Our pool dealers want an entry-level robot for private owners who now vacuum their pools by hand. We need a design for a small tracked pool cleaning robot that works on the floor.

1. Volume is 20,000 a year. It is a cheap product, and cost decides between solutions that both work.
2. It cleans flat floors of pools up to 8 m by 4 m and 5 m deep. It covers the floor several times in a 1.5 hour cycle, and turns itself at walls.
3. It scrubs the floor and collects what comes loose. It holds 10 N of wet dirt in at least 2 litres, and keeps back grit of 0.15 mm.
4. It runs from our poolside supply: 24 V DC, 120 W at most. The supply stands 3.5 m back from the water, halfway along a long side.
5. It is at most 480 mm long, 450 mm wide and 290 mm high, and weighs at most 7.5 kg dry, without its cable.
6. It sinks upright and stays on the floor while it works.
7. One hand lifts it out full of water, a pull of 150 N. It must be light enough to carry after 15 seconds of draining.
8. The owner empties it, and renews its worn scrubbing surface, without tools.
9. With it open for emptying and the dirt removed, a straight 8 mm rod must not reach any fast-moving part inside.
10. It is sealed to IP68 at 5 m, and lives in chlorinated water and sun.

We assemble appliances ourselves. Our suppliers cover machining, sheet metal, casting, extrusion, plastics, rubber, textiles, electronics and catalogue parts.

The designer's answer:

**What the pool asks for**

The largest floor is 32 m². If the robot travels at about 0.23 m/s and sucks over a width of 136 mm, it passes 0.136 × 0.225 × 5,400 = 165 m² in a cycle, five times the floor before turning time is taken off. It needn't be faster. The cable has to reach the far corner: 3.5 m of deck, then 4 m across, 4 m along and 5 m down, which is 11.0 m if it runs straight through the water. I take 12 m.

At 5 m the water presses with 49 kPa. Lifting gives 150 N at one hand. If the full robot is set down on one side, each axle there takes about 75 N.

**One drive motor, and a jet to turn with**

The obvious way to steer is a gearmotor for each track. Each could be half the size, but the second still brings a shaft through a dry wall, two seals, a bracket and a bridge on the board. On a cheap robot I use one gearmotor for both tracks and steer with the pump, which is there anyway. Run backward, it pressurises the hull, and a rubber valve low in the left wall opens, and the jet from it pushes the tail round. The price is a weak turn, always to the same hand, and with it a swivel in the cable. If that swivel costs more than the second gearmotor and its parts, two gearmotors are the better choice.

The gearmotor gives 0.9 N m at 140 rpm. Its 18-tooth pinion drives 72 internal teeth in the left front wheel, so the wheel turns at 35 rpm and the belt, at a radius of 61.5 mm, runs at 0.225 m/s. The tooth load is 0.9 / 0.0135 = 67 N. On 11 mm of face at module 1.5 that is about 13 MPa, and 24 MPa at the drive's 2 A limit, where acetal yields at about 65. Wear and fatigue of the wet teeth are to be tested.

The same ring drives a 19-tooth gear on the roller shaft, so the roller needs no drive of its own. It turns the same way at 133 rpm, and its fin tips run at 0.5 m/s, sweeping dirt back toward the inlet. Its shaft, a 7.94 mm stainless hexagon, crosses the robot and drives the right wheel through a second such gear.

With about 5 N of weight in water and 6 N of jet, friction of 1 limits the tracks to 11 N, or 0.7 N m at 66 mm. The roller's expected 0.3 N m comes back to the wheels as 1.1 N m. That makes 1.8 against the 3 N m I count on after losses; track drag has to fit in the rest.

The tracks are TPU, moulded endless and fitted over fixed centres with 1% stretch. An adjuster would add sliding axles and screws on both sides. Without one, a track that has grown must be replaced.

**Water up through the dirt, then out of the lid**

A filter bag opening underneath would be cheap, but the owner would have to turn a dripping robot over. I put a basket behind the motors that lifts out from above. Water enters a 136 × 28 mm slot, 14 mm over the floor, lifts a rubber flap and passes 110 micron mesh. The space inside the mesh is about 2.2 litres.

The pump stands upright in front of the basket: a 66 mm propeller of 42 mm pitch on a 60 W motor at 2,800 rpm. Without slip it would move 21 m³/h through its 3,040 mm² annulus; I expect about 13. That is 0.95 m/s in the slot. Its blades thin alike toward both edges, because it runs both ways. The outlet in the lid is 88 × 20 mm, and two hinge ribs take 220 mm² of it. The 3.6 kg/s leaves at about 2.3 m/s, a thrust of 8 N, of which I expect 6 N to press the tracks down.

The pump draws on the whole hull, so every opening that bypasses the basket costs suction. The shell seats on a flange round the chassis, and one foam gasket under the lid seals both the basket's and the pump's openings. In reverse the hull is pushed apart instead, so four claws in the shell reach behind the chassis's wall at nose and tail.

**Keeping 5 m of water out**

Both motors and the board share one dry box. Separate housings would mean more covers and cable glands. The pressure puts 186 × 141.5 mm × 0.049 MPa = 1.3 kN on the cover, but it pushes the cover on, so the twelve screws mainly have to squeeze the O-ring. That is 3.5 mm cord in a 2.7 mm groove, squeezed by 23%. Ribs 14 mm high stiffen the cover.

Each motor shaft passes two lip seals of a 5 bar type. Motor spigot and seals share one 15.95 mm seat, bored after moulding, since a moulded hole needs draft that a seal can't follow. The motors' own ball bearings carry the shafts, and a bush in the left side frame supports the drive pinion. Both motors hang on 2.28 mm aluminium stampings screwed to blind bosses, so no mounting screw pierces the wall. The pump's plate also spreads its heat under the wetted cover.

The gearmotor's 6.4 N lies 27 mm left of the middle, a moment of 175 N mm. A stainless block low on the right, 2.0 N in water at 112 mm, answers it and the smaller pieces beside it. Foam in the lid helps keep the robot upright. Hollow posts, roller and lid have vents, so that no air stays in them.

**Materials and tools**

At 20,000 a year nearly every shape pays for an injection mould. Chassis, side frames and motor box are 30% glass-filled PP, for stiffness in chlorinated water. Shell, lid and front cover are ASA, for the sun. Wheels and gears are acetal and run wet. The roller tube is extruded PVC with two channels, into which two soft mats snap. Gasket and mesh are die-cut; flaps and grommet are moulded EPDM. Motors, seals, bushes, plug, pins and screws are bought.

**Building and opening it**

The motor unit is closed and leak-tested on the bench. The roller is held in the chassis's arch while the side frames are screwed on from outside. Trim weight and motor unit go in from above, then pinion, gears, wheels, tracks and snap-on wheel faces. The cable's plug passes a 23 mm hole that its grommet then fills, and three pairs of teeth clamp the cable to keep a pull off the plug: an estimated 230 N against the full robot's 150 N, to be tested. Shell, basket and lid follow. Inside the box the supply and pump leads lie in loops, so they can be plugged in with the cover beside it.

The owner lifts a latch, swings the lid through 105 degrees and pulls the basket up.

**Check against the brief**

1. Cost: not costed; prices for moulds, bought parts and the swivel are needed before release.
2. Coverage: the sum gives five passes; to be tested. Noticing a wall: not shown; the board's tilt sensor and the gearmotor's encoder have to be tried for it. Turning through a whole cycle: missed. The turn itself is to be tested, and my thinnest margin: I expect 5 N of jet against about 4 N to skid the tracks. But turning one way twists the cable, and it isn't enough that the owner lays it out straight between runs: 0.225 × 5,400 / 8 makes about 150 walls, and at a quarter turn each nearly 40 twists in one run, or twice that if it runs across the 4 m width. The cable needs a sealed swivel with slip rings near the robot, which must also bear 150 N in case the full robot is hauled out by its cable; its friction, which the jet has to overcome, and its price have to be worked out.
3. Dirt: 2.2 litres against 2, met. The 110 micron mesh is finer than 0.15 mm, but only the flow presses the panels onto the basket, without a seal, so keeping back such grit isn't shown. Leakage there and under the basket, scrubbing, and lifting 10 N of dirt: to be tested.
4. Supply: 1.1 A and 3.2 A make 103 W in normal running. With the track drive at its 2 A limit the sum would be 125 W, so the controller eases the pump until both together draw 4.9 A at most, or 118 W: met. The 12 m cable reaches the far corner only in a nearly straight line, and whether it then drags on the robot is to be tested. Voltage lost in it costs flow, and its conductors still have to be sized for that.
5. Size: 425 × 402 × 255 mm against 480 × 450 × 290, met. Mass: 6.3 kg against 7.5, met.
6. Sinking upright and staying down: to be tested; 5 N is a small difference between large numbers.
7. Lifting: hinging about the tail, 150 N puts at most about 130 N on each front shell screw, or 1 MPa on its thread. If the grip's lip breaks, the robot drops at the owner's feet, so it has to hold four times the load, 600 N, as is usual for carrying handles. A plain lip would see an estimated 27 MPa at 150 N, and ASA yields at about 45 MPa, a margin of only 1.7. So the lip reaches 4 mm further down, and two ribs run along it, tied by five across. Over its span of 91 mm the pull bends it with 150 × 91 / 8 = 1,700 N mm, which is 1,200 upward and 1,200 forward. With the distances to its edge and its second moments of area, that makes 1,200 × 7.3 / 1,450 + 1,200 × 7.2 / 2,200 = 10 MPa, and 40 MPa at 600 N; to be tested. The cup under the lip is deeper and longer to match, so the fingers keep their 20 mm. Draining: 8 seconds expected, to be tested.
8. Emptying without tools: met. Pulling the mats off by hand: to be tested.
9. Rod: the guard's slots are about 6.2 mm and the bars toward the basket's bay leave at most 6.6 mm, both under 8 mm, met.
10. IP68 at 5 m: to be tested, with the seals' life. Life in chlorinated water and sun: not shown; the grades of acetal, PP and TPU have to be chosen for both, and aged in them. The latch springs are wound from 316, at slightly more cost than 304, which chlorinated water may pit.

**The cable isn't settled**

The model below doesn't have the swivel yet, and that holds up its release.

design.py (build123d, millimetres) builds the pieces and their assembly, and ends with product, the parts list, where each made piece names the folder of its shop programs. Its other words: bodies: what moves as one, the first standing still; joins: how the copies of a body hold; joints: a tree, each at 0 in the pose drawn; after: joints that move first; holds_by: the pair that keeps a setting, or hand, or load; stops: copies that meet at the end of a range; couples: gears, screws, belts and cables; rolls: how it runs on the floor; springs: their two ends; cables: drawn only; order: each copy with the way it comes from, and how far; show: about six seconds of the product at work; comes_out: pulls right out; along: threaded on before the wire is fixed; limbs: a latch, tab or flap that bends as part of its piece; carries: the load of its use; yearly: how many are made in a year; spec: the ratings, loads, sizes and flows of such a product; drives: what moves each axis. Part 1 of 3:

FILE: design.py
"""The roller faces -y, +x is its left, y = 0 is the front axle."""

import math
from functools import cache

from build123d import *


ADD, CUT, KEEP = Mode.ADD, Mode.SUBTRACT, Mode.INTERSECT
SIDES = (1, -1)  # left, right
WALL = 2.5
DRAFT = 1.0

# Thread-forming screws: pilot hole, clearance hole, boss
BIG_PILOT, BIG_CLEAR, BIG_BOSS = 3.3, 4.6, 8.6  # 4.2 x 13 and 4.2 x 19
MID_PILOT, MID_CLEAR, MID_BOSS = 2.8, 3.9, 7.2  # 3.5 x 13
SMALL_PILOT, SMALL_CLEAR, SMALL_BOSS = 2.3, 3.3, 6.2  # 2.9 x 9.5

# Tracks and axles; places along x are those of the left side, axles are (y, z)
TRACK_IN, TRACK_W = 165, 35
TRACK_PULL = 2.4  # drawn into each wheel by this, so that it runs stretched by 1%
BELT_T, CLEAT_H = 3, 3
CLEATS, CLEAT_FOOT, CLEAT_TOP, CLEAT_MARGIN = 50, 9, 3.5, 1.5
GUIDE_H, GUIDE_FOOT, GUIDE_TIP, GUIDE_FROM, GUIDE_TO = 6.5, 6.2, 2.2, 191, 196  # two guide teeth to a cleat, tapered to roll into the sprocket
FRONT_AXLE, REAR_AXLE = (0, 66), (318, 39)
FRONT_DRUM, REAR_DRUM = (axle[1] - BELT_T - CLEAT_H for axle in (FRONT_AXLE, REAR_AXLE))
TRACK_SPAN = math.dist(FRONT_AXLE, REAR_AXLE) - 2 * TRACK_PULL
TRACK_ANGLE = math.degrees(math.atan2(REAR_AXLE[1] - FRONT_AXLE[1], REAR_AXLE[0] - FRONT_AXLE[0]))

# Wheels
WHEEL_IN, WEB_IN, WEB_OUT, DRUM_OUT, WHEEL_OUT = 165.5, 184, 186.5, 190, 197
HUB_IN, HUB_OUT = 167, 192
JOURNAL_D, JOURNAL_PLAY = 17, 0.3
FRONT_RIBS, REAR_RIBS = 41, 20
FRONT_NECK, REAR_NECK = 52.8, 25.8  # radii under the guide teeth
NECK_WALL, SPROCKET_ROOT, SPROCKET_TIP = 2.2, 2.4, 2.6
FINGERS, FRONT_FINGER_W, REAR_FINGER_W, FINGER_T = 4, 18, 12, 1.8  # they snap each white face on, through slots in the web
BARB, BARB_LEAD, BARB_RETURN = 0.85, 25, 55
CAP_IN, CAP_OUT = WHEEL_OUT, 201
FRONT_CAP_R, REAR_CAP_R, REAR_BUTTON_R = 58.5, 32.5, 19

# Gears inside the front wheels
MODULE, BACKLASH, PRESSURE = 1.5, 0.3, 20
RING_Z, PINION_Z, ROLLER_Z = 72, 18, 19
GEAR_IN, GEAR_OUT, GEAR_PLAY = 169.5, 180.5, 0.3
SHANK_D, BUSH_OD, BUSH_L, BUSH_GRIP, BUSH_FLANGE = 13.9, 16, 12, 7.5, 22
DRIVE_AXLE = (MODULE * (RING_Z - PINION_Z) / 2, FRONT_AXLE[1])

# Roller
ROLLER_HEIGHT = 35
ROLLER_AXLE = (-math.sqrt((MODULE * (RING_Z - ROLLER_Z) / 2) ** 2 - (FRONT_AXLE[1] - ROLLER_HEIGHT) ** 2), ROLLER_HEIGHT)
ROLLER_R, ROLLER_L = 35.8, 256  # the floor bends each fin by 0.8
TABS, FINS, FIN_SLIT, BRUSH_CORE_R = 20, 16, 1.5, 21  # the slits are 1.5 wide for the steel between the tabs
TUBE_D, TUBE_WALL = 37, 2
CHANNEL_MOUTH, CHANNEL_W, CHANNEL_DEEP, CHANNEL_WALL = 4, 6.8, 3.2, 1.6  # two along the tube, which the mats' edges snap into
MAT_HOOKS, MAT_HOOK_W, MAT_LIP, MAT_BARB = 6, 14, 1.8, 0.7  # along each edge
FLOOD_D, FLOOD_R = 5, 11.5
SHAFT_AF, SHAFT_L, SHAFT_CHAMFER = 7.938, 300, 0.5
ROLLER_HUB_OUT, ROLLER_GEAR_IN = 132, 132.5

# Chassis
FLOOR_Z = 14
CHASSIS_X, CHASSIS_REAR = 138, 294
CHASSIS_PLAN = [(0, -54, 300), (70, -49, 150), (CHASSIS_X, -32, 30), (CHASSIS_X, CHASSIS_REAR, 28)]
CHASSIS_TOP = [(-90, 100), (-40, 105), (2, 148), (340, 165)]  # (y, z) of the flange that closes it against the shell
ARCH_R = 37.5
RIB_PITCH, FRONT_RIB_COUNT, SIDE_RIB_FROM, SIDE_RIB_Z, SIDE_RIB_COUNT = 6.5, 43, 172, 88, 20
INTAKE_Y, INTAKE_W, INTAKE_L, INTAKE_TOP = 205, 136, 28, 31
GUIDE_PLAY, GUIDE_TOP, GUIDE_LEAD = 0.8, 122, 25  # four ribs guide the basket's corners
PEG_PITCH, PEG_D, FLAP_T = 28, 4, 1.5  # rubber flaps
FLAP_PAD_T = 3  # the inlet flap's free half
DIVERTER_Y, DIVERTER_Z, DIVERTER_BAR, DIVERTER_LAP = 235, 43, 10, 2.5  # the port low in the left wall, which steers and drains
PORT_W, PORT_H, PORT_BAR = 25, 17, 2  # each of its four windows
WEEP_AT, WEEP_D = (100, 284), 4
POST_D, POST_DRAFT, POST_VENT = 26, 1.2, 2
FLANGE_PLAY, FLANGE_VENT, VENT_D = 0.05, (40, 301), 3
WEIGHT_AT, WEIGHT_W, WEIGHT_L, WEIGHT_T, WEIGHT_HOLE = (-112, 74), 31.75, 60, 15.88, 9.5  # offsets the gearmotor, so that it sinks upright

# Side frames
SKIRT_IN, PLATE_IN, GUARD_OUT = 140.4, 155, 164
PLATE_OUT = PLATE_IN + WALL
GUARD_R, TAIL_R, HOUSING_R = 59, 24, 16.5
FRAME_SCREWS = {side: [(0, 93), (36, 33), middle, (277, 42)] for side, middle in zip(SIDES, ((172, 62), (236, 55)))}  # driven from outside, in deep wells
FRAME_SCREW_L, FRAME_HEAD, FRAME_WELL, FRAME_BOSS_W, FRAME_BOSS_IN = 19, 143.5, 9.2, 11, 120.5
FRAME_PANEL, PANEL_SUNK = [(80, 69, 4), (286, 33, 4), (286, 58.5, 4), (80, 92, 4)], 2
FRAME_SWOOSH, SWOOSH_SUNK = [(75, 22, 2), (240, 22, 0.8), (150, 36, 150), (75, 36, 2)], 0.8
FRAME_POCKET = [(225, 49, 2), (259, 44, 8), (281, 55, 1), (225, 64.5, 2)]

# Shell: outlines (x, y) from the nose round to the tail, on planes that rise to the rear, by their height over the front axle
RAKE = math.tan(math.radians(5.5))
RIM, DECK, SHELL_WALL = 208, 205.5, 2.8
SKIN = {RIM: [(0, -22), (50, -19), (95, -8), (122, 13), (133, 50), (134, 110), (128, 180), (117, 235), (100, 262), (55, 275), (0, 278)],
        180: [(0, -40), (55, -37), (104, -25), (136, 1), (149, 45), (152, 110), (150, 185), (142, 248), (120, 281), (64, 293), (0, 296)],
        135: [(0, -57), (58, -53), (112, -42), (147, -14), (161, 40), (164, 110), (164, 192), (157, 265), (134, 302), (70, 315), (0, 318)],
        75: [(0, -67), (58, -62), (114, -51), (151, -22), (164, 37), (167, 110), (168, 194), (162, 271), (139, 309), (72, 323), (0, 326)]}
HEM = [(-90, 89, 0), (-33, 89, 14), (2, 140, 30), (60, 137, 100), (178, 112, 25), (278, 150, 30), (350, 152, 0)]  # (y, z, radius) of the lower edge
CREASE = [(18, 100, 0), (26, 187, 32), (120, 204, 300), (242, 217, 36), (262, 168, 40), (266, 100, 0)]
CREASE_H = 0.8
TRAY = [(54, 28), (54, 103, 5), (103, 103, 7), (103, 263, 18), (48, 263, 4), (48, 271, 3)]  # sunk into the deck, under the lid
TRAY_Z, SEAT_Z, SKIRT_Z, BAY_PLAY = 204.5, 207.5, 194, 1.2  # the lid's gasket bears at SEAT_Z
PUMP_HOLE, CABLE_HOLE, DECK_VENT = 70, 28, (62, 268.8)
SHELL_SCREWS = [(116, 120), (115.5, 196)]
CLAW_X, CLAW_T, CLAW_W, CLAW_L = 45, 1, 11, 10  # two in the nose and two in the tail reach down behind the chassis's wall
CLAW_PLAY, CLAW_GAP, CLAW_LEAD, CLAW_DRAFT = 0.2, 2, 2, 3  # each stands clear of the wall and over the flange, and bears on the rim's edge
COVER_WELL, COVER_BOSS, WELL_DEPTH = (107, 28), (80, 82), 8

# White top
TOP_WALL, TOP_GAP, TOP_INSET = 2.5, 0.6, 3.2
PLATEAU_Z = 237
PLATEAU = [(0, 80), (26, 80), (46, 83), (57, 97), (58, 126), (55, 162), (51, 202), (48, 236), (42, 255), (22, 261), (0, 262)]
SEAM = [(150, 99, 0), (57, 94, 8), (49, 71, 3)]
HUMP = [(140, -1), (175, 1), (205, 4.5), (232, 12), (248, 18), (280, 23)]  # (y, height over the plateau)
HUMP_SECTION = [(70, -0.45), (58, 0), (51, 0.45), (44, 0.92), (34, 1), (0, 1.02)]  # (x, share of that height)
HUMP_BACK = [(248, 255.5), (276, 236.5)]  # (y, z) of the outlet's face
OUTLET_W, OUTLET_FRONT, OUTLET_REAR = 88, 249.8, 270
GRIP = [(0, -4, 250), (62, 0, 60), (88, 14, 14), (90, 57, 7), (56, 55, 40), (32, 38, 50)]
GRIP_FLOOR, STEP_X, STEP_Z, STEP_FRONT, STEP_REAR = 190, 47.6, 214, 30, 73.4
LIP_RIB_T, LIP_RIB_L, LIP_RIBS, LIP_TIES = 1.6, 90, (-12, -8), (-40, -20, 0, 20, 40)  # ribs along the lip, by y, and across it, by x
LIP_Z, CUP_FLOOR, CUP_PLAN = 199, 179, [(0, -17, 250), (48.5, -14.5, 4), (48.5, 19, 3)]  # fingers hook under the grip's front lip to lift it
WINDOW_R, GRIP_SCREW, GRIP_SCREW_Z = 8, (61, 9), 176.5  # the lip's ends are rounded, and a screw under the grip's floor holds each of them down
GROMMET_AT, GROMMET_D, GROMMET_HOLE, CABLE_D = (109, 58), 29, 23, 8
HINGE, HINGE_R, HINGE_PIN, PIN_L, LID_OPEN = (284, 237.5), 5.5, 3, 16, 105
KNUCKLE_X, KNUCKLE_W, LUG_W, HINGE_PLAY, STOP_R, STOP_ANGLE = 15.75, 5.5, 4.7, 0.4, 12, -78
HINGE_X = KNUCKLE_X + KNUCKLE_W / 2 + HINGE_PLAY + LUG_W

# Latch
LATCH_X, LATCH_NOSE, LATCH_BACK, LATCH_T = 47, (46, 226.8), (69.2, 233.6), 3.6
LATCH_PIVOT, LATCH_LIFT, TRUNNION_D = (78, 229), 15, 4
HOOK_X, HOOK_W, CATCH_Y, ARM_X, ARM_W = 35, 5.4, 69.9, 41, 4
SPRING_Y, SPRING_D, SPRING_WIRE, SPRING_FREE, TAIL_Y = 86.5, 6, 0.6, 23, 92.5

# Liner: the duct under the lid
LINER_Z, LINER_T, DUCT_X = 211, 2.2, 47
LINER_PLAN = [(46.6, 77, 2), (46.6, 105, 3), (102, 105, 6), (102, 262, 17), (DUCT_X, 262, 2), (DUCT_X, OUTLET_REAR, 3)]
GASKET_T, GASKET_R, GASKET_INSET = 5, 41, 11.5  # squeezed to 3.5
LINER_SCREWS, LINER_VENT = [(66, 116), (68, 234)], (56, 241)
SPRING_L = LATCH_PIVOT[1] - 2 - LINER_Z - LINER_T
TRIM_AT, TRIM_W, TRIM_L, TRIM_T = (71, 175), 36, 100, 10

# Motor unit
BOX_Z, BOX_TOP, BOX_WALL = 22, 118, 3.2
BOX_X, BOX_FRONT, BOX_REAR, BOX_R, BOX_TUCK = 93, 2, 143.5, 9, 17  # at the rim; the front leans in by BOX_TUCK, clear of the roller
BOX_FEET = [(x, y) for x in (-58, 58) for y in (48, 114)]
BOX_SCREWS = [(s * 101.3, y) for s in SIDES for y in (12, 73, 133.5)] + [(x, y) for x in (-60, 0, 60) for y in (-6.3, 151.8)]
CORD, GROOVE_W, GROOVE_DEEP, LIP = 3.5, 4.6, 2.7, 2.2
COVER_T = 3.4
MOTOR_FACE, SNOUT_OUT, SNOUT_D = 83.4, 107, 22
MOTOR_SHAFT, MOTOR_FLAT, MOTOR_PILOT, MOTOR_SPIGOT, MOTOR_PCD, MOTOR_TAP = 8, 7, 15.9, 9, 35, 11
SEAL_OD, SEAL_W, SEAL_OVERSIZE, SEAL_SUNK, SEAL_LEAD = 16, 7, 0.3, 0.5, 20  # lip seal 8 x 16 x 7 to DIN 3760, with its lead-in on the shaft
SEAT_D, SEAT_DEPTH = SEAL_OD - 0.05, 22  # one bore takes the motor's spigot and both seals
SHEET_T, BEND_R = 2.28, 2.5
BRACKET_Z, BRACKET_HALF, BRACKET_SCREWS = 40, 18.5, [(72, 68), (48, 68)]
PUMP_PLATE, PLATE_SCREWS = (140, 58, 107), (60, 19)  # width, length and middle; the screws about the pump
PUMP_FACE = BOX_TOP - SHEET_T
GEARMOTOR_D, GEARBOX_L, GEARMOTOR_L, DRIVE_TIP, DRIVE_FLAT_L = 42, 42, 112, 128, 17
PUMP_Y, PUMP_D, PUMP_L, PUMP_SNOUT, PUMP_TIP, PUMP_FLAT_L = 109, 56, 82, 139.4, 172, 16
SOCKET_AT, PLUG_Z, PLUG_REACH = (8, 45), 148.5, 36
CLAMP_X, CLAMP_PITCH, CLAMP_T, CLAMP_TOOTH, TOOTH_PITCH, CABLE_GRIP = 62, 18, 3.6, 1.5, 9, 6.2  # three pairs of teeth squeeze the cable to CABLE_GRIP
COVER_RIB, BAG_AT, BAG_SIZE = 14, (1, 42), (46, 34, 12)
SOCKET_SEAL_T, SOCKET_SEAL, SOCKET_FLAT = 1.5, 1.2, 15  # the gasket, free and squeezed; the flat keeps the socket from turning
BOARD_AT, BOARD_W, BOARD_L, BOARD_R, BOARD_Z, BOARD_T, BOARD_HOLES = (-60, 80), 54, 108, 3, 38, 1.6, (22, 49)
BOARD_PLUGS = {"supply": (-8, -45), "encoder": (-17, -14), "drive": (8.5, -8), "pump": (0, 48)}

# Pump
PROPELLER_D, BLADES, BLADE_PITCH, BLADE_SWEEP, BLADE_T, BLADE_EDGE, PROPELLER_HUB = 66, 4, 42, 72, 2.4, 0.6, 22
DUCT_BORE, DUCT_WALL, DUCT_Z, DUCT_TOP, DUCT_EARS = 68, 2.2, 146, 201, (44, 22)
CAGE_BARS, CAGE_PITCH, CAGE_Z = 17, 12.5, 127  # they keep fingers in the basket's bay from the propeller
GUARD_FLANGE, GUARD_SCREW, GUARD_SLOT, GUARD_BAR = 38.5, (44, PUMP_Y), 6.2, 1.4

# Filter basket
BASKET_X, BASKET_L, BASKET_Z, BASKET_TOP, BASKET_WALL, BASKET_TAPER, BASKET_CORNER = 97, 104, 22, 195, 2, 2.5, 17
SILL_Z, CHIMNEY_TOP, CHIMNEY_FLARE, POST_WING = 32, 58, 2, 9
PANEL_T, PANEL_BAR, PANEL_HEAD, PANEL_PLAY, PANEL_CATCH, MESH_T = 4.5, 7, 12, 0.4, 0.4, 0.3
RIM_LIP, COLLAR_INSET = 9, 7.5
HANDLE_Z, HANDLE_REACH, HANDLE_T, HANDLE_EYE, HANDLE_BORE, HANDLE_PIN_L = 202.5, 84, 4.4, 6.6, 2.95, 10

# Cable float
FLOAT_AT, FLOAT_D, FLOAT_L, FLOAT_RISE, FLOAT_HEADING = (343, 238), 63, 90, 46, 245
FLOAT_MOUTH = 14
FLOAT_GRIP = 7


def tan(degrees):
    return math.tan(math.radians(degrees))


def polar(radius, degrees, about=(0, 0)):
    return (about[0] + radius * math.cos(math.radians(degrees)), about[1] + radius * math.sin(math.radians(degrees)))


def bearing_of(point, about):
    return math.degrees(math.atan2(point[1] - about[1], point[0] - about[0]))


def both_sides(half):
    """An outline that is symmetric about x = 0, from its left half."""
    return half + [(-x, *rest) for x, *rest in reversed(half) if x]


def oblong(width, length, radius=0, at=(0, 0)):
    return [(at[0] + i * width / 2, at[1] + j * length / 2, radius) for i, j in ((1, -1), (1, 1), (-1, 1), (-1, -1))]


def outline(corners, inset=0):
    """A face through corners (x, y, radius), moved in all round by inset."""
    points = [Vector(*c[:2]) for c in corners]
    hand = math.copysign(1, sum(a.cross(b).Z for a, b in zip(points, points[1:] + points[:1])))
    edges, ends = [], []
    for k, corner in enumerate(corners):
        come, go = (points[k] - points[k - 1]).normalized(), (points[(k + 1) % len(points)] - points[k]).normalized()
        turn = math.atan2(come.cross(go).Z, come.dot(go))
        left = Vector(0, 0, 1).cross(come + go).normalized()
        tip = points[k] + left * (hand * inset / math.cos(turn / 2))
        if len(corner) > 2 and corner[2]:
            radius = max(corner[2] - inset * math.copysign(1, hand * turn), 0.3)
            run, sag = radius * math.tan(abs(turn) / 2), radius * (1 / math.cos(turn / 2) - 1)
            ends.append((tip - come * run, tip + left * math.copysign(sag, turn), tip + go * run))
        else:
            ends.append((tip,))
    for this, following in zip(ends, ends[1:] + ends[:1]):
        edges += [Edge.make_three_point_arc(*this)] if len(this) > 1 else []
        edges.append(Edge.make_line(this[-1], following[0]))
    return Face(Wire(edges))


def wrap(circles, inset=0):
    """The face inside a band that is drawn anticlockwise round circles (x, y, radius)."""
    pairs = list(zip(circles, circles[1:] + circles[:1]))
    normals = [bearing_of(b, a) - math.degrees(math.acos((a[2] - b[2]) / math.dist(a[:2], b[:2]))) for a, b in pairs]
    edges = []
    for k, (a, b) in enumerate(pairs):
        start, sweep = normals[k - 1], (normals[k] - normals[k - 1]) % 360
        edges.append(Edge.make_three_point_arc(*(polar(a[2] - inset, start + sweep * f, a) for f in (0, 0.5, 1))))
        edges.append(Edge.make_line(polar(a[2] - inset, normals[k], a), polar(b[2] - inset, normals[k], b)))
    return Face(Wire(edges))


def prism(corners, start, end, draft=DRAFT, inset=0, shape=outline):
    """The outline at z = start, drawn to z = end, and narrowing that way by the draft."""
    body = Solid.extrude(Pos(0, 0, start) * shape(corners, inset), (0, 0, end - start))
    if not draft:
        return body
    walls = [f for f in body.faces() if abs(f.normal_at().Z) < 0.5]
    return body.draft(walls, Plane((0, 0, start), z_dir=(0, 0, end - start)), draft)


def side_view(corners, start=-250, end=250, draft=0, inset=0):
    """An outline (y, z), drawn along x."""
    return Plane.YZ * prism(corners, start, end, draft, inset)


def section(*points):
    """A half section (radius, z), to be revolved about z."""
    return Plane.XZ * outline(points)


def boss(diameter, start, end, at=(0, 0), draft=0.6):
    """A round boss or core pin, of that diameter at z = start, narrowing toward z = end."""
    plane, length = Plane((*at[:2], start), x_dir=(1, 0, 0), z_dir=(0, 0, end - start)), abs(end - start)
    return Solid.make_cone(diameter / 2, diameter / 2 - length * tan(draft), length, plane) if draft else Solid.make_cylinder(diameter / 2, length, plane)


def hole(diameter, start, end, at=(0, 0)):
    return boss(diameter, start, end, at, 0)


def pilot(diameter, mouth, depth, at=(0, 0)):
    """The cored hole of a thread-forming screw; depth is negative if it runs down."""
    return boss(diameter + 0.1, mouth - math.copysign(0.5, depth), mouth + depth, at, 0.55)


def drafted(face, start, end, draft=0.55):
    """A prism from a ready face, with the least draft."""
    return prism(face, start, end, draft, shape=lambda face, _: face)


def socket(face, bottom, mouth):
    """The room for a shaft's end: snug at the bottom, and drafted toward the mouth."""
    return drafted(face, bottom, mouth, -0.55)


def lead_in(diameter, mouth, way, at=(0, 0), size=0.5):
    """The chamfer at the mouth of a bore that runs along way (1 or -1)."""
    return boss(diameter + 2 * size + 0.2, mouth - 0.1 * way, mouth + (size + 0.1) * way, at, 45)


def ribs(count, inner, outer, thickness, start, end, first=0, draft=0.6):
    rib = prism(oblong(outer - inner, thickness, at=((inner + outer) / 2, 0)), start, end, draft)
    return [Rot(0, 0, first + 360 * k / count) * rib for k in range(count)]


def teeth(count, ring=False):
    """An involute gear with a tooth on +x; for a ring gear, the room inside it, with a gap on +x."""
    pitch = MODULE * count / 2
    base = pitch * math.cos(math.radians(PRESSURE))
    tip, root = (pitch + 1.25 * MODULE, pitch - 0.8 * MODULE) if ring else (pitch + MODULE, pitch - 1.25 * MODULE)
    involute = lambda r: math.sqrt(max(r * r / base**2 - 1, 0)) - math.acos(min(base / r, 1))
    half = lambda r: math.degrees((math.pi * MODULE + (BACKLASH if ring else -BACKLASH)) / (4 * pitch) + involute(pitch) - involute(r))
    low = max(root, base)
    radii, edges = (low, (low + tip) / 2, tip), []
    for k in range(count):
        up, down = ([polar(r, 360 * k / count + s * half(r)) for r in radii[::-s]] for s in (-1, 1))
        feet = [polar(root, 360 * j / count + s * half(root)) for j, s in ((k, -1), (k, 1), (k + 1, -1))]
        flanks = [Edge.make_three_point_arc(*up), Edge.make_line(up[-1], down[0]), Edge.make_three_point_arc(*down)]
        edges += [Edge.make_line(feet[0], up[0]), *flanks, Edge.make_line(down[-1], feet[1])] if low > root else flanks
        edges.append(Edge.make_line(feet[1], feet[2]))
    return Face(Wire(edges))


def flatted(diameter, over_flat):
    """The section of a shaft with its flat toward +x."""
    x = over_flat - diameter / 2
    y = math.sqrt(diameter**2 / 4 - x * x)
    return Face(Wire([Edge.make_three_point_arc((x, y), (-diameter / 2, 0), (x, -y)), Edge.make_line((x, -y), (x, y))]))


def hexagon(across_flats):
    return [polar(across_flats / math.sqrt(3), 60 * k) for k in range(6)]


def raked(height, y):
    return height + RAKE * y


def under_rake(height):
    """All that lies under the plane of that height, parallel to the shell's rim."""
    return side_view([(-200, -50), (450, -50), (450, raked(height, 450)), (-200, raked(height, -200))])


def smooth(half, inset=0):
    """The points of a whole smooth outline, moved in by inset."""
    points = [Vector(*p) for p in both_sides(half)]
    return [p + Vector(0, 0, 1).cross(points[(k + 1) % len(points)] - points[k - 1]).normalized() * inset for k, p in enumerate(points)]


def hoop(points):
    """A smooth closed line that starts and ends on the middle plane."""
    way = Vector((points[1].X - points[-1].X) / 2, 0, 0)
    halves = (points[: len(points) // 2 + 1], points[len(points) // 2 :] + points[:1])
    back = Vector((halves[1][1].X - halves[0][-2].X) / 2, 0, 0)
    return Wire([Edge.make_spline(half, ends, parameters=list(range(len(half))), scale=False) for half, ends in zip(halves, ([way, back], [back, way]))])


def on_rake(points, height):
    return [Vector(p.X, p.Y, raked(height, p.Y)) for p in points]


def mirrored(points):
    return [(s * x, y) for x, y in points for s in SIDES]


# The skin, from which shell, front cover and lid are cut


@cache
def skin(inset=0):
    slants = (1.3, 1.15, 1.03, 1)  # the flatter the wall, the wider it is in plan
    return Solid.make_loft([hoop(on_rake(smooth(half, inset * slant), height)) for (height, half), slant in zip(SKIN.items(), slants)])


def below_hem(lift=0):
    return Pos(0, 0, lift) * side_view([(HEM[0][0], -50), *HEM, (HEM[-1][0], -50)])


def top_plan(inset, low=DECK, high=RIM + 50, draft=DRAFT):
    """The white top seen from above, as a body."""
    return Solid.make_loft([hoop(on_rake(smooth(SKIN[RIM], inset + (h - DECK) * tan(draft)), h)) for h in (low, high)], ruled=True)


@cache
def crown(drop=0):
    edge = on_rake(smooth(SKIN[RIM], -5), RIM - 0.8)
    plateau = [Vector(p.X, p.Y, PLATEAU_Z) for p in smooth(PLATEAU)]
    middle = [(a + b) / 2 + Vector(0, 0, 0.07 * (b.Z - a.Z)) for a, b in zip(edge, plateau)]
    return Pos(0, 0, -drop) * Solid.make_loft([hoop(edge), hoop(middle), hoop(plateau)])


@cache
def hump(drop=0):
    sections = []
    for y, height in HUMP:
        points = [Vector(x, y, PLATEAU_Z - drop + share * height - 0.055 * max(x - 44, 0) ** 1.5 * (1 - height / 24)) for x, share in HUMP_SECTION]
        arch = Edge.make_spline(points + [Vector(-p.X, p.Y, p.Z) for p in points[-2::-1]], parameters=list(range(2 * len(points) - 1)))
        a, b = arch @ 0, arch @ 1
        sections.append(Wire([arch, *Wire.make_polygon([b, (b.X, y, 215), (a.X, y, 215), a], close=False).edges()]))
    (y0, z0), (y1, z1) = HUMP_BACK
    back = side_view([(2 * y0 - y1, 2 * z0 - z1 - 1.2 * drop), (2 * y1 - y0, 2 * z1 - z0 - 1.2 * drop), (2 * y1 - y0, 2 * z0 - z1)])
    body = Solid.make_loft(sections) - back
    return body if drop else body.fillet(3, [max(body.edges(), key=lambda e: (e @ 0.5).Z)])


@cache
def inside_top(drop=0, with_hump=False):
    """All that lies further under the white top's outside than drop."""
    body = crown(drop) + under_rake(RIM - drop - 0.3)
    return body + hump(drop) if with_hump else body


def on_crown(x, y):
    """The point of the white top over (x, y), and its normal."""
    return max(crown().find_intersection_points(Axis((x, y, 0), (0, 0, 1))), key=lambda hit: hit[0].Z)


def lid_side(gap):
    return prism(both_sides([*SEAM[::-1], (SEAM[0][0], 320)]), 170, 270, 0, gap)


# Shell and top


def well_floor(at):
    """Height of the floor of a screw well in the shell's deck."""
    return round(raked(DECK, at[1]) - WELL_DEPTH)


def hinge_plane():
    return Plane((0, *HINGE), x_dir=(0, 1, 0), z_dir=(1, 0, 0))


def bay(inset, start, end, draft):
    """The basket's opening in the tray."""
    return prism(oblong(2 * BASKET_X, BASKET_L, 12, (0, INTAKE_Y)), start, end, draft, inset - BAY_PLAY)


def claws():
    """Ribs that fork over the chassis's rim, and hold nose and tail on its flange when the pump runs backward."""
    rim = (tub(WALL) & below_flange() & prism(oblong(CLAW_T, 800, at=(CLAW_X, 0)), 0, 200, 0)).vertices().sort_by(Axis.Y)
    reach, rise = 40, 75  # both end outside the skin
    front = lambda z, lead=0: (CLAW_PLAY + lead - z * tan(CLAW_DRAFT), z)
    back = lambda z: (CLAW_PLAY + CLAW_W + z * tan(DRAFT), z)
    profile = [(-reach, CLAW_GAP), (*front(CLAW_GAP), CLAW_GAP), front(CLAW_LEAD - CLAW_L), front(-CLAW_L, CLAW_LEAD), back(-CLAW_L), back(rise), (-reach, rise)]
    found = []
    for corner, inward in ((rim[0], 1), (rim[-1], -1)):
        side = side_view([(corner.Y + inward * y, corner.Z + z, *radius) for y, z, *radius in profile])
        found += [side & prism(oblong(CLAW_T, 3 * reach, at=at), corner.Z - CLAW_L - 0.5, corner.Z + rise + 0.5, -0.55) for at in mirrored([(CLAW_X, corner.Y)])]
    return found


@cache
def make_shell():
    """Its deck has the basket's and the pump's openings, which the lid's gasket seals."""
    wells = mirrored(SHELL_SCREWS + [COVER_WELL])
    y, z = HINGE
    with BuildPart() as shell:
        add(skin())
        fillet(shell.faces().filter_by(GeomType.PLANE).sort_by(Axis.Z)[-1].edges(), 2.5)
        for s in SIDES:  # the haunch that stands out behind the crease
            add(skin(-CREASE_H) & side_view(CREASE, s * 120, s * 200))
        add((skin(SHELL_WALL) & under_rake(DECK - WALL)) - claws(), mode=CUT)
        add(below_hem(), mode=CUT)
        add(top_plan(TOP_INSET - TOP_GAP, draft=-3), mode=CUT)  # the rebate that the white top lies in
        add([boss(15.4, raked(DECK - WALL / 2, at[1]), well_floor(at) - WALL, at, 3) for at in wells])
        add([boss(10.6, raked(DECK + 2, at[1]), well_floor(at), at, 3) for at in wells], mode=CUT)
        seat = raked(DECK, COVER_BOSS[1])
        add([boss(12, seat - 1.5, seat + 1, at, 3) for at in mirrored([COVER_BOSS])])
        add([hole(10, seat - 1.8, seat - 5, at) for at in mirrored([COVER_BOSS])], mode=CUT)
        add([hole(BIG_CLEAR, 180, 230, at) for at in wells + mirrored([COVER_BOSS])], mode=CUT)
        basin = TOP_WALL + 0.4  # it lies round the front cover's grip
        sunk = [finger_cup(-WALL), grip(-basin - WALL, GRIP_FLOOR - basin - WALL), prism(both_sides(TRAY), TRAY_Z - WALL, 240, -1.5, -WALL)]
        add([body & under_rake(DECK - 0.5) for body in sunk] + [boss(14.4, GRIP_SCREW_Z - WALL, GRIP_FLOOR + 3, at, -1.5) for at in mirrored([GRIP_SCREW])])
        add([finger_cup(0), grip(-basin, GRIP_FLOOR - basin), prism(both_sides(TRAY), TRAY_Z, 240, -1.5)], mode=CUT)
        add([bay(-WALL, TRAY_Z - 1, z, DRAFT) for z in (SEAT_Z, SKIRT_Z)])
        add([boss(SMALL_BOSS + 0.2, TRAY_Z - 1, TRAY_Z - 10, at) for at in mirrored([GUARD_SCREW])])
        holes = [bay(0.2, SKIRT_Z - 1, SEAT_Z + 1, -DRAFT), hole(PUMP_HOLE, TRAY_Z - 4, SEAT_Z, (0, PUMP_Y)), hole(CABLE_HOLE, 205, 215, GROMMET_AT)]
        holes += [pilot(SMALL_PILOT, TRAY_Z, -8, at) for at in mirrored([GUARD_SCREW])]
        holes += [boss(BIG_BOSS + 1, GRIP_SCREW_Z, GRIP_FLOOR + 3, at, -1.5) + hole(BIG_CLEAR, GRIP_SCREW_Z - WALL - 1, GRIP_FLOOR, at) for at in mirrored([GRIP_SCREW])]
        holes += [hole(3.5, 226, 233, at) for at in mirrored([DECK_VENT])]  # the air leaves by these as it sinks
        add(holes + [hole(4, CUP_FLOOR - 5, CUP_FLOOR + 1)], mode=CUT)
        lug = [(y - 5.2, z - 5.2), (y + 5.4, z - 21), (y + 4.8, z + 4.8, 4.5), (y - 4.8, z + 4.8, 4.5)]
        reach = (KNUCKLE_W + LUG_W) / 2 + HINGE_PLAY
        add([side_view(lug) & prism(oblong(LUG_W, 30, at=(s * KNUCKLE_X + k * reach, y)), z + 4.9, z - 23, -0.6) for s in SIDES for k in SIDES])
        stop = [polar(18.5, STOP_ANGLE, HINGE), polar(6.6, STOP_ANGLE, HINGE), (y - 4.2, z - 6.5)]
        add([side_view(stop, s * KNUCKLE_X - reach, s * KNUCKLE_X + reach) for s in SIDES])  # the open lid's heels lean on these
        add(hinge_plane() * hole(HINGE_PIN, -30, 30), mode=CUT)
    return shell.part


def finger_cup(inset):
    """The room for fingertips under the grip's lip."""
    top = RIM + 2
    return prism(both_sides(CUP_PLAN), top, CUP_FLOOR + inset, 3, inset)


def grip_window():
    half, rear = CUP_PLAN[-1][0] - 2, CUP_PLAN[-1][1] - 2
    window = prism(oblong(2 * half, 40, at=(0, rear - 20)), CUP_FLOOR, LIP_Z, 3)
    return window.fillet(WINDOW_R, window.edges().group_by(Axis.Z)[-1].filter_by(Axis.Y))


def grip(inset, floor):
    pocket = prism(both_sides(GRIP), 222, floor, 6, inset)
    pocket = pocket.fillet(5 - inset, pocket.edges().group_by(Axis.Z)[0])
    return pocket + prism(both_sides(GRIP), 222, 240, -6, inset)


def latch_step(outset):
    """The notch under the latch, open to the rear."""
    return prism(oblong(2 * STEP_X, 70, at=(0, 55)), STEP_Z - outset, 245, -3, -outset)


def step_outside():
    return latch_step(TOP_WALL) & prism(oblong(120, STEP_REAR - STEP_FRONT, at=(0, (STEP_REAR + STEP_FRONT) / 2)), 200, 250, 0)


@cache
def make_front_cover():
    bosses = [(at, well_floor(at)) for at in mirrored([COVER_WELL])] + [(at, raked(DECK, at[1]) + 1) for at in mirrored([COVER_BOSS])]
    with BuildPart() as room:
        add(inside_top(TOP_WALL))
        add([grip(-TOP_WALL, GRIP_FLOOR - TOP_WALL), step_outside()], mode=CUT)
        lip_ribs = [oblong(LIP_RIB_L, LIP_RIB_T, at=(0, y)) for y in LIP_RIBS] + [oblong(LIP_RIB_T, 12, at=(x, -6)) for x in LIP_TIES]
        add([prism(plan, LIP_Z - WINDOW_R, 225, -0.6) for plan in lip_ribs], mode=CUT)  # with these the grip's lip holds 600 N; the window trims them
        add([boss(BIG_BOSS, foot, 245, at, -0.6) for at, foot in bosses], mode=CUT)
        add([boss(BIG_BOSS, GRIP_SCREW_Z, GRIP_FLOOR + 3, at, -0.6) for at in mirrored([GRIP_SCREW])], mode=CUT)
        add(boss(CABLE_HOLE + 5, 210, 240, GROMMET_AT, -0.6) - boss(CABLE_HOLE + 1.5, 210, 241, GROMMET_AT) - under_rake(DECK + 0.1), mode=CUT)  # this collar closes the cable's hole in the deck
    with BuildPart() as cover:
        add(inside_top() & top_plan(TOP_INSET, GRIP_SCREW_Z - 10))
        add(room.part, mode=CUT)
        add(lid_side(-TOP_GAP / 2) - prism(oblong(2 * STEP_X - 6, 90, at=(0, 40)), 200, STEP_Z + 1, 0), mode=CUT)
        add([grip(0, GRIP_FLOOR), latch_step(0)], mode=CUT)
        top, pocket = crown().shell(), grip(0, GRIP_FLOOR).shell()
        fillet([e for e in cover.edges() if (e @ 0.5).Z > RIM and pocket.distance_to(e @ 0.5) < 0.01 and top.distance_to(e @ 0.5) < 0.01], TOP_WALL)
        holes = [hole(2 * GASKET_R + 3, 205, 220, (0, PUMP_Y)), hole(GROMMET_HOLE, 200, 240, GROMMET_AT)]
        holes += [prism(oblong(HOOK_W + 1, 12, at=(s * HOOK_X, CATCH_Y - 6)), 205, 220, 0) for s in SIDES]
        holes += [grip_window(), *[pilot(BIG_PILOT, GRIP_SCREW_Z, GRIP_FLOOR - TOP_WALL - GRIP_SCREW_Z, at) for at in mirrored([GRIP_SCREW])]]
        add(holes + [pilot(BIG_PILOT, foot, on_crown(*at)[0].Z - foot - TOP_WALL, at) for at, foot in bosses], mode=CUT)
    return cover.part


def about(point, pivot, degrees):
    """A point (y, z) turned about a pivot, as the latch and lid turn when they open."""
    return polar(math.dist(point, pivot), bearing_of(point, pivot) - degrees, pivot)


def outlet():
    """The jet's opening in the hump's back: 1800 mm2 at its throat."""
    return prism(oblong(OUTLET_W, OUTLET_REAR - OUTLET_FRONT, 3, (0, (OUTLET_FRONT + OUTLET_REAR) / 2)), HINGE[1], 260, -3)


def heel():
    """Corners of the knuckle's heel, which meets its stop when the lid is open."""
    tip = polar(STOP_R, STOP_ANGLE + LID_OPEN, HINGE)
    return [polar(6.3, STOP_ANGLE + LID_OPEN, HINGE), tip, polar(3.4, STOP_ANGLE + LID_OPEN + 90, tip)]


def knuckle(x):
    """A deep rib across the outlet, which ends in the hinge's eye."""
    y, z = HINGE
    side = side_view([(OUTLET_FRONT, z), (y - 12.5, z), (y - 10.5, z - 2.2), (y, z - 2.2), (y + HINGE_R - 0.1, z - 0.5), *heel(), (y, z + 9), (OUTLET_FRONT - 0.9, z + 16.5)])
    side += hinge_plane() * hole(2 * HINGE_R, -30, 30)
    return side & (prism(oblong(KNUCKLE_W, 90, at=(x, y)), z, z + 20, 0.6) + prism(oblong(KNUCKLE_W, 90, at=(x, y)), z, z - 10, 0.6))


@cache
def make_lid():
    floor = LINER_Z + LINER_T
    with BuildPart() as room:
        add(inside_top(TOP_WALL, True))
        hanging = [boss(SMALL_BOSS, floor, 245, at, -0.6) for at in mirrored(LINER_SCREWS)]
        for s in SIDES:
            hanging.append(prism(oblong(2, 7, at=(s * (ARM_X + 4), LATCH_PIVOT[0])), LATCH_PIVOT[1] + TRUNNION_D / 2 + 0.25, 240, -1))  # holds a trunnion down
            hanging.append(prism(oblong(6, 2, at=(s * ARM_X, TAIL_Y - 2)), LATCH_PIVOT[1] + 3, 240, -1))  # stops the latch's tail
            hanging.append(boss(4, 205, 230, (s * 110, 106), -1) - under_rake(DECK))  # stands on the deck
            hanging.append(prism(oblong(1.6, TRIM_L - 20, at=(s * (TRIM_AT[0] - 6), TRIM_AT[1])), floor + TRIM_T, 245, -0.6))  # holds a trim float down
            spine = side_view([(OUTLET_FRONT - 50, 241), (OUTLET_FRONT - 20, HINGE[1]), (OUTLET_FRONT + 1, HINGE[1]), (OUTLET_FRONT + 1, 260), (OUTLET_FRONT - 50, 260)])
            hanging.append(spine & prism(oblong(1.7, 120, at=(s * KNUCKLE_X, OUTLET_FRONT)), HINGE[1], 262, -0.6))  # carries a knuckle on under the hump
        add(hanging, mode=CUT)
    with BuildPart() as lid:
        add(inside_top(0, True) & top_plan(TOP_INSET, GRIP_FLOOR - 10) & lid_side(TOP_GAP / 2))
        add(room.part, mode=CUT)
        add([outlet(), *[pilot(SMALL_PILOT, floor, on_crown(*at)[0].Z - floor - TOP_WALL, at) for at in mirrored(LINER_SCREWS)]], mode=CUT)
        add([knuckle(s * KNUCKLE_X) for s in SIDES])
        add(hinge_plane() * hole(HINGE_PIN + 0.2, -30, 30), mode=CUT)
    return lid.part


def latch_plane():
    return Plane((0, *LATCH_PIVOT), x_dir=(0, 1, 0), z_dir=(1, 0, 0))


def make_latch():
    (y0, z0), (y1, z1), (y, z) = LATCH_NOSE, LATCH_BACK, LATCH_PIVOT
    catch = STEP_Z - TOP_WALL - 0.4
    leg = CATCH_Y - 0.4
    barb = about((leg, catch), LATCH_PIVOT, -8.5)  # its face is an arc about the pivot, so that a pull on the lid can't open it
    with BuildPart() as latch:
        add(side_view([(y0, z0 - LATCH_T - 1, 1), (y0 + 3, z0 - LATCH_T - 0.6), (y0 + 4, z0 - LATCH_T + 1.2), (y1, z1 - LATCH_T), (y1, z1, 0.6), (y0 + 0.2, z0, 1.6)], -LATCH_X, LATCH_X))
        add(prism([(LATCH_X, y0 - 0.3, 5), (LATCH_X, y1 + 1), (-LATCH_X, y1 + 1), (-LATCH_X, y0 - 0.3, 5)], z0 - 5, z1 + 1), mode=KEEP)
        hook = [(leg - 7, z1 - 4), (leg - 3, catch - 6), (leg - 0.5, catch - 6), (barb[0], barb[1] - 0.8), barb, (leg, catch), (y1, z1 - LATCH_T), (y1 - 1, z1 - 2)]
        arm = [(y1 - 8, z1 - 4.5), (y1 - 5, z - 9, 2), (y - 1, z - 9, 3), (y + 4, z - 2), (TAIL_Y, z - 2), (TAIL_Y - 0.1, z + 3), (y - 1, z + 3), (y1 + 1.5, z - 0.6, 1), (y1 + 0.1, z - 0.2, 0.6), (y1, z1 - LATCH_T), (y1 - 1, z1 - 2)]
        for s in SIDES:
            add(side_view(hook, s * HOOK_X - HOOK_W, s * HOOK_X + HOOK_W) & prism(oblong(HOOK_W, 60, at=(s * HOOK_X, y)), z1, 200, 2.5))
            plan = oblong(ARM_W, 60, at=(s * ARM_X, y))
            add(side_view(arm) & (prism(plan, z - 2, z - 10) + prism(plan, z - 2, z1, 0)))
            add(latch_plane() * hole(TRUNNION_D - 0.1, s * ARM_X, s * (ARM_X + 5.6)))
            add(hole(SPRING_D + 0.6, z - 2, z + 0.5, (s * ARM_X, SPRING_Y)))
            add(boss(SPRING_D - 2 * SPRING_WIRE - 0.6, z - 2, z - 5, (s * ARM_X, SPRING_Y), 6))
    return latch.part


def make_latch_spring():
    with BuildPart() as spring:
        with BuildSketch():
            Circle(SPRING_D / 2)
            Circle(SPRING_D / 2 - SPRING_WIRE, mode=CUT)
        extrude(amount=SPRING_L)
    return spring.part


def duct_plan(inset, start, end, draft):
    """The water's way inside the lid, from the pump's mouth to the outlet."""
    mouth, rear = DUCT_BORE / 2 + LINER_T, LINER_PLAN[-1][1]
    corners = [(mouth, PUMP_Y - mouth, mouth - 0.5), (mouth, PUMP_Y + 1, 2), (DUCT_X - 0.3, PUMP_Y + 11, 12), (DUCT_X - 0.3, rear - 0.3, 3)]
    return prism(both_sides(corners), start, end, draft, inset)


@cache
def make_liner():
    floor, (y, z) = LINER_Z + LINER_T, LATCH_PIVOT
    with BuildPart() as liner:
        add([prism(both_sides(LINER_PLAN), LINER_Z, floor), boss(2 * GASKET_R, LINER_Z, floor, (0, PUMP_Y), DRAFT)])
        add(prism(both_sides([(LINER_PLAN[2][0], LINER_PLAN[2][1], 6), LINER_PLAN[3]]), LINER_Z, 245, 0.6, 0.3))
        add(prism(both_sides([(LINER_PLAN[2][0], LINER_PLAN[2][1], 6), LINER_PLAN[3]]), floor, 246, -0.6, 0.3 + LINER_T), mode=CUT)
        add(duct_plan(0, LINER_Z, 255, 0.6))
        add(duct_plan(LINER_T, floor, 256, -0.6), mode=CUT)
        add([prism(oblong(1.7, 23, at=(s * (ARM_X + 4.6), LINER_PLAN[1][1] - 10.6)), LINER_Z, 240, 0.6) for s in SIDES])  # these stiffen the tongue that carries the latch
        add(inside_top(TOP_WALL + 0.3, True), mode=KEEP)
        add([hole(DUCT_BORE - 1, LINER_Z - 1, floor + 1, (0, PUMP_Y)), prism(oblong(OUTLET_W - 2, 10, at=(0, OUTLET_REAR)), HINGE[1] - 0.3, 250, -3)], mode=CUT)
        stop = about((TAIL_Y, z - 2), LATCH_PIVOT, LATCH_LIFT)
        for s in SIDES:
            add(prism(oblong(3.1, 9.6, at=(s * (ARM_X + 3.85), y + 0.6)), LINER_Z, z + 1.5, 0.6))
            add(side_view([(y - 2.1, z - 2.1, 2), (y + 2.1, z - 2.1, 2), (y + 2.3, z + 3), (y - 2.3, z + 3)], s * (ARM_X + 1), s * (ARM_X + 8)), mode=CUT)
            add(boss(SPRING_D - 2 * SPRING_WIRE - 0.6, floor, floor + 4, (s * ARM_X, SPRING_Y), 6))
            add(prism(oblong(5, 2.4, at=(s * ARM_X, stop[0] + 0.4)), floor, stop[1], 0.6))
            fence = oblong(TRIM_W + 0.4, TRIM_L + 0.4, 4, (s * TRIM_AT[0], TRIM_AT[1]))
            add(prism(fence, floor, floor + 5, DRAFT, -1.5) - prism(fence, floor, floor + 6, -DRAFT))
        add([hole(SMALL_CLEAR, LINER_Z - 1, floor + 1, at) for at in mirrored(LINER_SCREWS)], mode=CUT)
        add([hole(VENT_D, LINER_Z - 1, floor + 1, at) for at in mirrored([LINER_VENT])], mode=CUT)  # these vent the basket and drain the float rooms
    return liner.part


def gasket_plan():
    """A figure of eight, round the pump's mouth and the basket's opening: its outline, and its hole over the basket."""
    x, y, r = BASKET_X + BAY_PLAY + WALL + 0.8, BASKET_L / 2 + BAY_PLAY + WALL + 0.8, GASKET_R
    edge = [(r, PUMP_Y - r, r - 0.5), (r, INTAKE_Y - y, 3), (x, INTAKE_Y - y, 16), (x, INTAKE_Y + y, 16.5)]
    return both_sides(edge), [(x, INTAKE_Y + y, 2) for x, y in basket_plan(GASKET_INSET)]


def make_lid_gasket():
    edge, window = gasket_plan()
    with BuildPart() as gasket:
        extrude(outline(edge) - outline(window), GASKET_T, dir=(0, 0, 1))
        add(hole(DUCT_BORE - 1, 0, GASKET_T, (0, PUMP_Y)), mode=CUT)
    return gasket.part


def make_trim_float():
    with BuildPart() as block:
        extrude(outline(oblong(TRIM_W, TRIM_L, 4)), TRIM_T, dir=(0, 0, 1))
    return block.part


def make_grommet():
    """It stays on the cable; the plug passes the hole that it fills."""
    bore, neck, rim = CABLE_D / 2, GROMMET_HOLE / 2 - 0.1, GROMMET_D / 2
    with BuildPart() as grommet:
        revolve(section((bore, -3), (bore + 1.5, -3), (bore + 1.8, -0.6), (neck - 2.8, -0.6), (neck - 2.5, -5.2), (neck + 0.3, -5.2), (neck + 2, -TOP_WALL - 0.1), (neck, -TOP_WALL - 0.1), (neck, 0), (rim, 0), (rim - 0.3, 1.2), (bore + 2, 2.6), (bore, 2)), Axis.Z)
    return grommet.part


# Chassis and side frames


def chassis_side(z):
    """Where the chassis's side wall is, outside, at that height."""
    return CHASSIS_X + (z - FLOOR_Z) * tan(DRAFT)


def left_plane():
    """The outside of the left wall, which leans by its draft, about the middle of the port; local y points up."""
    return Plane((chassis_side(DIVERTER_Z), DIVERTER_Y, DIVERTER_Z), x_dir=(0, 1, 0), z_dir=(1, 0, -tan(DRAFT)))


def tub(inset):
    y, z = ROLLER_AXLE
    arch = [(-100, -10), (y + ARCH_R + 1.4, -10), (y + ARCH_R, z + ARCH_R, ARCH_R - 1), (-100, z + ARCH_R)]
    body = prism(both_sides(CHASSIS_PLAN), FLOOR_Z + inset, 180 + inset, -DRAFT, inset * (1 - tan(DRAFT)))
    return body - side_view(arch, inset=-inset)


@cache
def below_flange(drop=0):
    return Pos(0, 0, -drop) * side_view([(CHASSIS_TOP[0][0], -50), *CHASSIS_TOP, (CHASSIS_TOP[-1][0], -50)])


def wall_ribs():
    """The ribbed band under the shell's nose, and the ribs of the rear quarters."""
    found = []
    for level, bottom, start, count in ((104, ROLLER_AXLE[1] + ARCH_R + 0.5, (0, -60), FRONT_RIB_COUNT // 2 + 1), (158, SIDE_RIB_Z, (150, SIDE_RIB_FROM), SIDE_RIB_COUNT)):
        rim = outline(both_sides(CHASSIS_PLAN), -(level - FLOOR_Z) * tan(DRAFT)).outer_wire()
        path = Wire([e for e in rim.edges() if e.center().X > -1])
        first = path.param_at_point(path.closest_points(Vector(*start))[0])
        way = math.copysign(1, (path % first).dot(Vector(1, 1, 0)))
        for k in range(count):
            t = first + way * k * RIB_PITCH / path.length
            p, along = path @ t, (path % t) * way
            heading = math.degrees(math.atan2(-along.X, along.Y))
            rib = prism([(-3.6, -2.7), (2, -2), (2, 2), (-3.6, 2.7)], level + 20, bottom, 0.7)
            pair = [Pos(s * p.X, p.Y) * Rot(0, 0, 90 + s * (heading - 90)) * rib for s in SIDES[: 1 + (p.X > 1)]]
            found += [one & below_flange(1.5) for one in pair]
    return found


def on_side(side, y, z):
    """A frame on an axle: local z is the distance from the middle toward that side, local x points to the rear."""
    return Plane((0, y, z), x_dir=(0, 1, 0), z_dir=(side, 0, 0))


def frame_seat(y, z):
    """The floor of the spot face that a side frame's stem stands in; the wall curves away at the rear corner."""
    radius = CHASSIS_PLAN[-1][2]
    past = max(y + BIG_BOSS / 2 - (CHASSIS_REAR - radius), 0)
    return chassis_side(z) - 0.6 - radius + math.sqrt(radius**2 - past**2)


def frame_bosses(inset):
    """The bosses that take the frame screws stand on the floor; with an inset, the flutes that core them from below."""
    for s, places in FRAME_SCREWS.items():
        for y, z in places:
            top, outer = (z - BIG_BOSS / 2, frame_seat(y, z) - WALL) if inset else (z + BIG_BOSS / 2, CHASSIS_X)
            yield prism(oblong(outer - FRAME_BOSS_IN - inset, FRAME_BOSS_W - 2 * inset, at=(s * (outer + FRAME_BOSS_IN + inset) / 2, y)), top, FLOOR_Z - 1, -0.6)


def side_holes(side, reach=150):
    """Spot faces and pilot holes for a side frame's screws; on the left, the pinion's way in."""
    screws = [on_side(side, y, z) * (boss(BIG_BOSS + 0.3, frame_seat(y, z), reach, draft=-0.6) + pilot(BIG_PILOT, frame_seat(y, z), FRAME_HEAD - FRAME_SCREW_L - 1.2 - frame_seat(y, z))) for y, z in FRAME_SCREWS[side]]
    return screws + [on_side(side, *DRIVE_AXLE) * hole(SHANK_D + 0.3, 133, reach)] * (side > 0)


DIVERTER_PEGS = [(0, s * (PORT_H + PORT_BAR) / 2) for s in SIDES]
DIVERTER_SIZE = (2 * (PORT_W + DIVERTER_LAP) + DIVERTER_BAR, 2 * (PORT_H + DIVERTER_LAP) + PORT_BAR)


def diverter_holes(start, end):
    windows = [prism(oblong(PORT_W, PORT_H, 2, (s * (PORT_W + DIVERTER_BAR) / 2, y)), start, end, 0) for s in SIDES for _, y in DIVERTER_PEGS]
    return [left_plane() * tool for tool in windows + [hole(PEG_D, start, end, at) for at in DIVERTER_PEGS]]

def basket_guides():
    """A rib at each of the basket's corners: it follows the taper, and falls away above as a lead-in."""
    edge = lambda z: GUIDE_PLAY - (BASKET_TOP - z) * tan(BASKET_TAPER)
    top = GUIDE_TOP + GUIDE_LEAD
    side = Plane.XZ * prism([(edge(FLOOR_Z), FLOOR_Z), (26, FLOOR_Z), (12, top), (9, top), (edge(GUIDE_TOP), GUIDE_TOP)], -5, 5, 0)
    rib = side & prism(oblong(80, 1.6), top, FLOOR_Z, -0.5)
    corner = (BASKET_X - BASKET_CORNER / 2, (BASKET_L - BASKET_CORNER) / 2)
    return [Pos(i * corner[0], INTAKE_Y + j * corner[1]) * Rot(0, 0, bearing_of((i, j), (0, 0))) * rib for i in SIDES for j in SIDES]


def intake(start, end, draft, outset=0):
    return prism(oblong(INTAKE_W, INTAKE_L, 6, (0, INTAKE_Y)), start, end, draft, -outset)


def post_top(at):
    return well_floor(at) - WALL


@cache
def make_chassis():
    floor = FLOOR_Z + WALL
    posts = mirrored(SHELL_SCREWS)
    with BuildPart() as room:
        add(tub(WALL))
        standing = [intake(floor - 1, INTAKE_TOP - 1.5, DRAFT, 2) + intake(INTAKE_TOP - 1.5, INTAKE_TOP, 30, 2 - (INTAKE_TOP - 0.5 - floor) * tan(DRAFT))]
        standing.append(intake(floor - 1, BASKET_Z, DRAFT, 8) - intake(floor - 2, BASKET_Z + 1, -DRAFT, 6))  # the basket stands on this ring, which keeps dirt from passing under it
        notch = prism(oblong(WEIGHT_W + 0.6, WEIGHT_L, at=WEIGHT_AT), floor - 2, floor + 5, -DRAFT)
        standing += [prism(oblong(280, 2, at=(0, y)), floor - 1, floor + 4) - notch for y in (22, 87, 148, 256)]  # floor ribs
        standing += [boss(15, floor - 1, floor + 3, at) - hole(10.4, floor, floor + 4, at) for at in BOX_FEET]  # sockets for the motor box's feet
        standing.append(boss(BIG_BOSS, floor + WEIGHT_T - 0.2, floor - 1, WEIGHT_AT, -0.6))  # the trim weight lies over it, in a rib's notch
        add([*standing, *frame_bosses(0), *basket_guides()], mode=CUT)
    with BuildPart() as chassis:
        add(tub(0) & below_flange())
        add((below_flange() - below_flange(WALL + 0.5)) & skin(SHELL_WALL + FLANGE_PLAY))  # the shell seats on this flange, so that the pump draws through the basket
        add(wall_ribs())
        add(room.part, mode=CUT)
        add([boss(POST_D, FLOOR_Z, post_top(at) - 12, at, POST_DRAFT) + boss(BIG_BOSS + 0.4, post_top(at) - 13, post_top(at), at) for at in posts])
        holes = [boss(POST_D - 2 * WALL, FLOOR_Z - 0.1, post_top(at) - 12 - WALL, at, POST_DRAFT) for at in posts]
        holes += [pilot(BIG_PILOT, post_top(at), -12, at) for at in posts]
        holes += [hole(POST_VENT, post_top(at) - 16, post_top(at) - 11, (at[0], at[1] + 5.6)) for at in posts]  # so that the hollow posts flood
        holes += [hole(VENT_D, 158, 166, at) for at in mirrored([FLANGE_VENT])]  # and the room under the flange
        holes += [intake(FLOOR_Z - 1, INTAKE_TOP + 1, DRAFT), *frame_bosses(WALL)]
        holes += [hole(BIG_CLEAR, FLOOR_Z - 1, floor + 1, at) for at in BOX_FEET] + [hole(WEEP_D, FLOOR_Z - 1, floor + 1, at) for at in mirrored([WEEP_AT])]
        holes.append(pilot(BIG_PILOT, floor + WEIGHT_T - 0.2, -WEIGHT_T, WEIGHT_AT))
        add(holes + side_holes(1) + side_holes(-1) + diverter_holes(-WALL - 1, 1), mode=CUT)
    return chassis.part


def with_pegs(sheet, thickness, wall, places):
    """A rubber flap with barbed pegs that are pulled through a wall."""
    r = PEG_D / 2
    peg = Solid.revolve(section((0, 0.5), (r, 0.5), (r, -wall), (r + 0.7, -wall), (r - 0.8, -wall - 3), (0, -wall - 3)), 360, Axis.Z)
    return [prism(sheet, 0, thickness, 0), *[Pos(*at) * peg for at in places]]


def make_diverter():
    """Two wings that suction shuts. With the pump run backward they fold out, and a jet of 5 N pushes the tail round; lifted out, the tub drains by them in 8 s."""
    with BuildPart() as flap:
        add(with_pegs(oblong(*DIVERTER_SIZE, 4), FLAP_T, WALL, DIVERTER_PEGS))
    return flap.part


def make_trim_weight():
    with BuildPart() as weight:
        Box(WEIGHT_W, WEIGHT_L, WEIGHT_T, align=(Align.CENTER, Align.CENTER, Align.MIN))
        Hole(WEIGHT_HOLE / 2)
    return weight.part


def bush_seat(at, foot):
    return boss(BUSH_OD + 5, GEAR_IN - 1.4, foot, at, -0.6)


@cache
def side_frame(driven):
    """Drawn lying down: x and y are the robot's y and z, and z is the distance from its middle."""
    axles, mouth = (FRONT_AXLE, REAR_AXLE), GEAR_IN - 1.4
    skirt = [(*ROLLER_AXLE, 13), (*REAR_AXLE, TAIL_R - 1.5), (14, 72, 38)]
    bushes = [(ROLLER_AXLE, ROLLER_HUB_OUT + 2)] + [(DRIVE_AXLE, PLATE_IN)] * driven
    screws = FRAME_SCREWS[1 if driven else -1]
    with BuildPart() as frame:
        add(prism([(*FRONT_AXLE, GUARD_R - 0.5), (*REAR_AXLE, TAIL_R)], PLATE_IN, PLATE_OUT, shape=wrap))
        add(boss(2 * GUARD_R, PLATE_IN, GUARD_OUT, FRONT_AXLE, 1) - boss(2 * (GUARD_R - WALL), GUARD_OUT + 1, PLATE_OUT, FRONT_AXLE, 1))  # shuts the wheel's open side
        add(prism(skirt, PLATE_IN, SKIRT_IN, shape=wrap) - prism(skirt, PLATE_IN, SKIRT_IN - 1, -DRAFT, WALL, wrap))
        add(prism(FRAME_PANEL, PLATE_IN + 0.5, PLATE_IN - PANEL_SUNK, 20, -1.5))
        add([prism(FRAME_PANEL, PLATE_OUT + 0.5, PLATE_OUT - PANEL_SUNK, 20), prism(FRAME_SWOOSH, PLATE_OUT + 0.1, PLATE_OUT - SWOOSH_SUNK, 20)], mode=CUT)
        add([boss(FRAME_WELL + 4, FRAME_HEAD - WALL, PLATE_IN, at, -0.6) + boss(BIG_BOSS, frame_seat(*at), FRAME_HEAD, at, -0.6) for at in screws])
        if driven:  # the steering jet passes here
            add(prism(oblong(DIVERTER_SIZE[0] + 1, DIVERTER_SIZE[1] + 2, 4, (DIVERTER_Y, DIVERTER_Z)), PLATE_IN - PANEL_SUNK - 0.5, PLATE_OUT + 1, 0), mode=CUT)
        else:
            add(prism(FRAME_POCKET, PLATE_IN, FRAME_HEAD - WALL, DRAFT, -2))
            add(prism(FRAME_POCKET, PLATE_OUT + 1, FRAME_HEAD), mode=CUT)
        add([boss(FRAME_WELL, FRAME_HEAD, PLATE_OUT + 1, at, -0.6) + boss(BIG_CLEAR, FRAME_HEAD, frame_seat(*at) - 1, at, -0.55) for at in screws], mode=CUT)
        add(boss(2 * HOUSING_R, PLATE_IN, ROLLER_HUB_OUT + 0.6, ROLLER_AXLE, 1))
        add(boss(2 * (HOUSING_R - WALL), PLATE_OUT + 0.1, ROLLER_HUB_OUT + 0.6 + WALL, ROLLER_AXLE, 1), mode=CUT)
        for at, foot in bushes:
            add(bush_seat(at, foot))
            add([hole(BUSH_OD, mouth - BUSH_GRIP, mouth + 1, at), lead_in(BUSH_OD, mouth, -1, at), boss(BUSH_OD + 0.2, mouth - BUSH_GRIP, ROLLER_HUB_OUT - 1, at, -0.6)], mode=CUT)
        for at in axles:
            add(boss(JOURNAL_D + 4, HUB_IN - 0.3, PLATE_IN, at, -0.6) + boss(JOURNAL_D, HUB_IN - 1, HUB_OUT + 0.4, at, 0.5))
            core = [(0, PLATE_IN - 1), (8, PLATE_IN - 1), (7.8, HUB_IN - 3), (5.9, HUB_IN - 1), (5.7, HUB_OUT - 14), (0, HUB_OUT - 14)]
            add(Pos(*at) * Solid.revolve(section(*core), 360, Axis.Z), mode=CUT)
            add([pilot(BIG_PILOT, HUB_OUT + 0.4, -15, at), *[Pos(*at) * slot for slot in axle_slots()]], mode=CUT)
    return frame.part
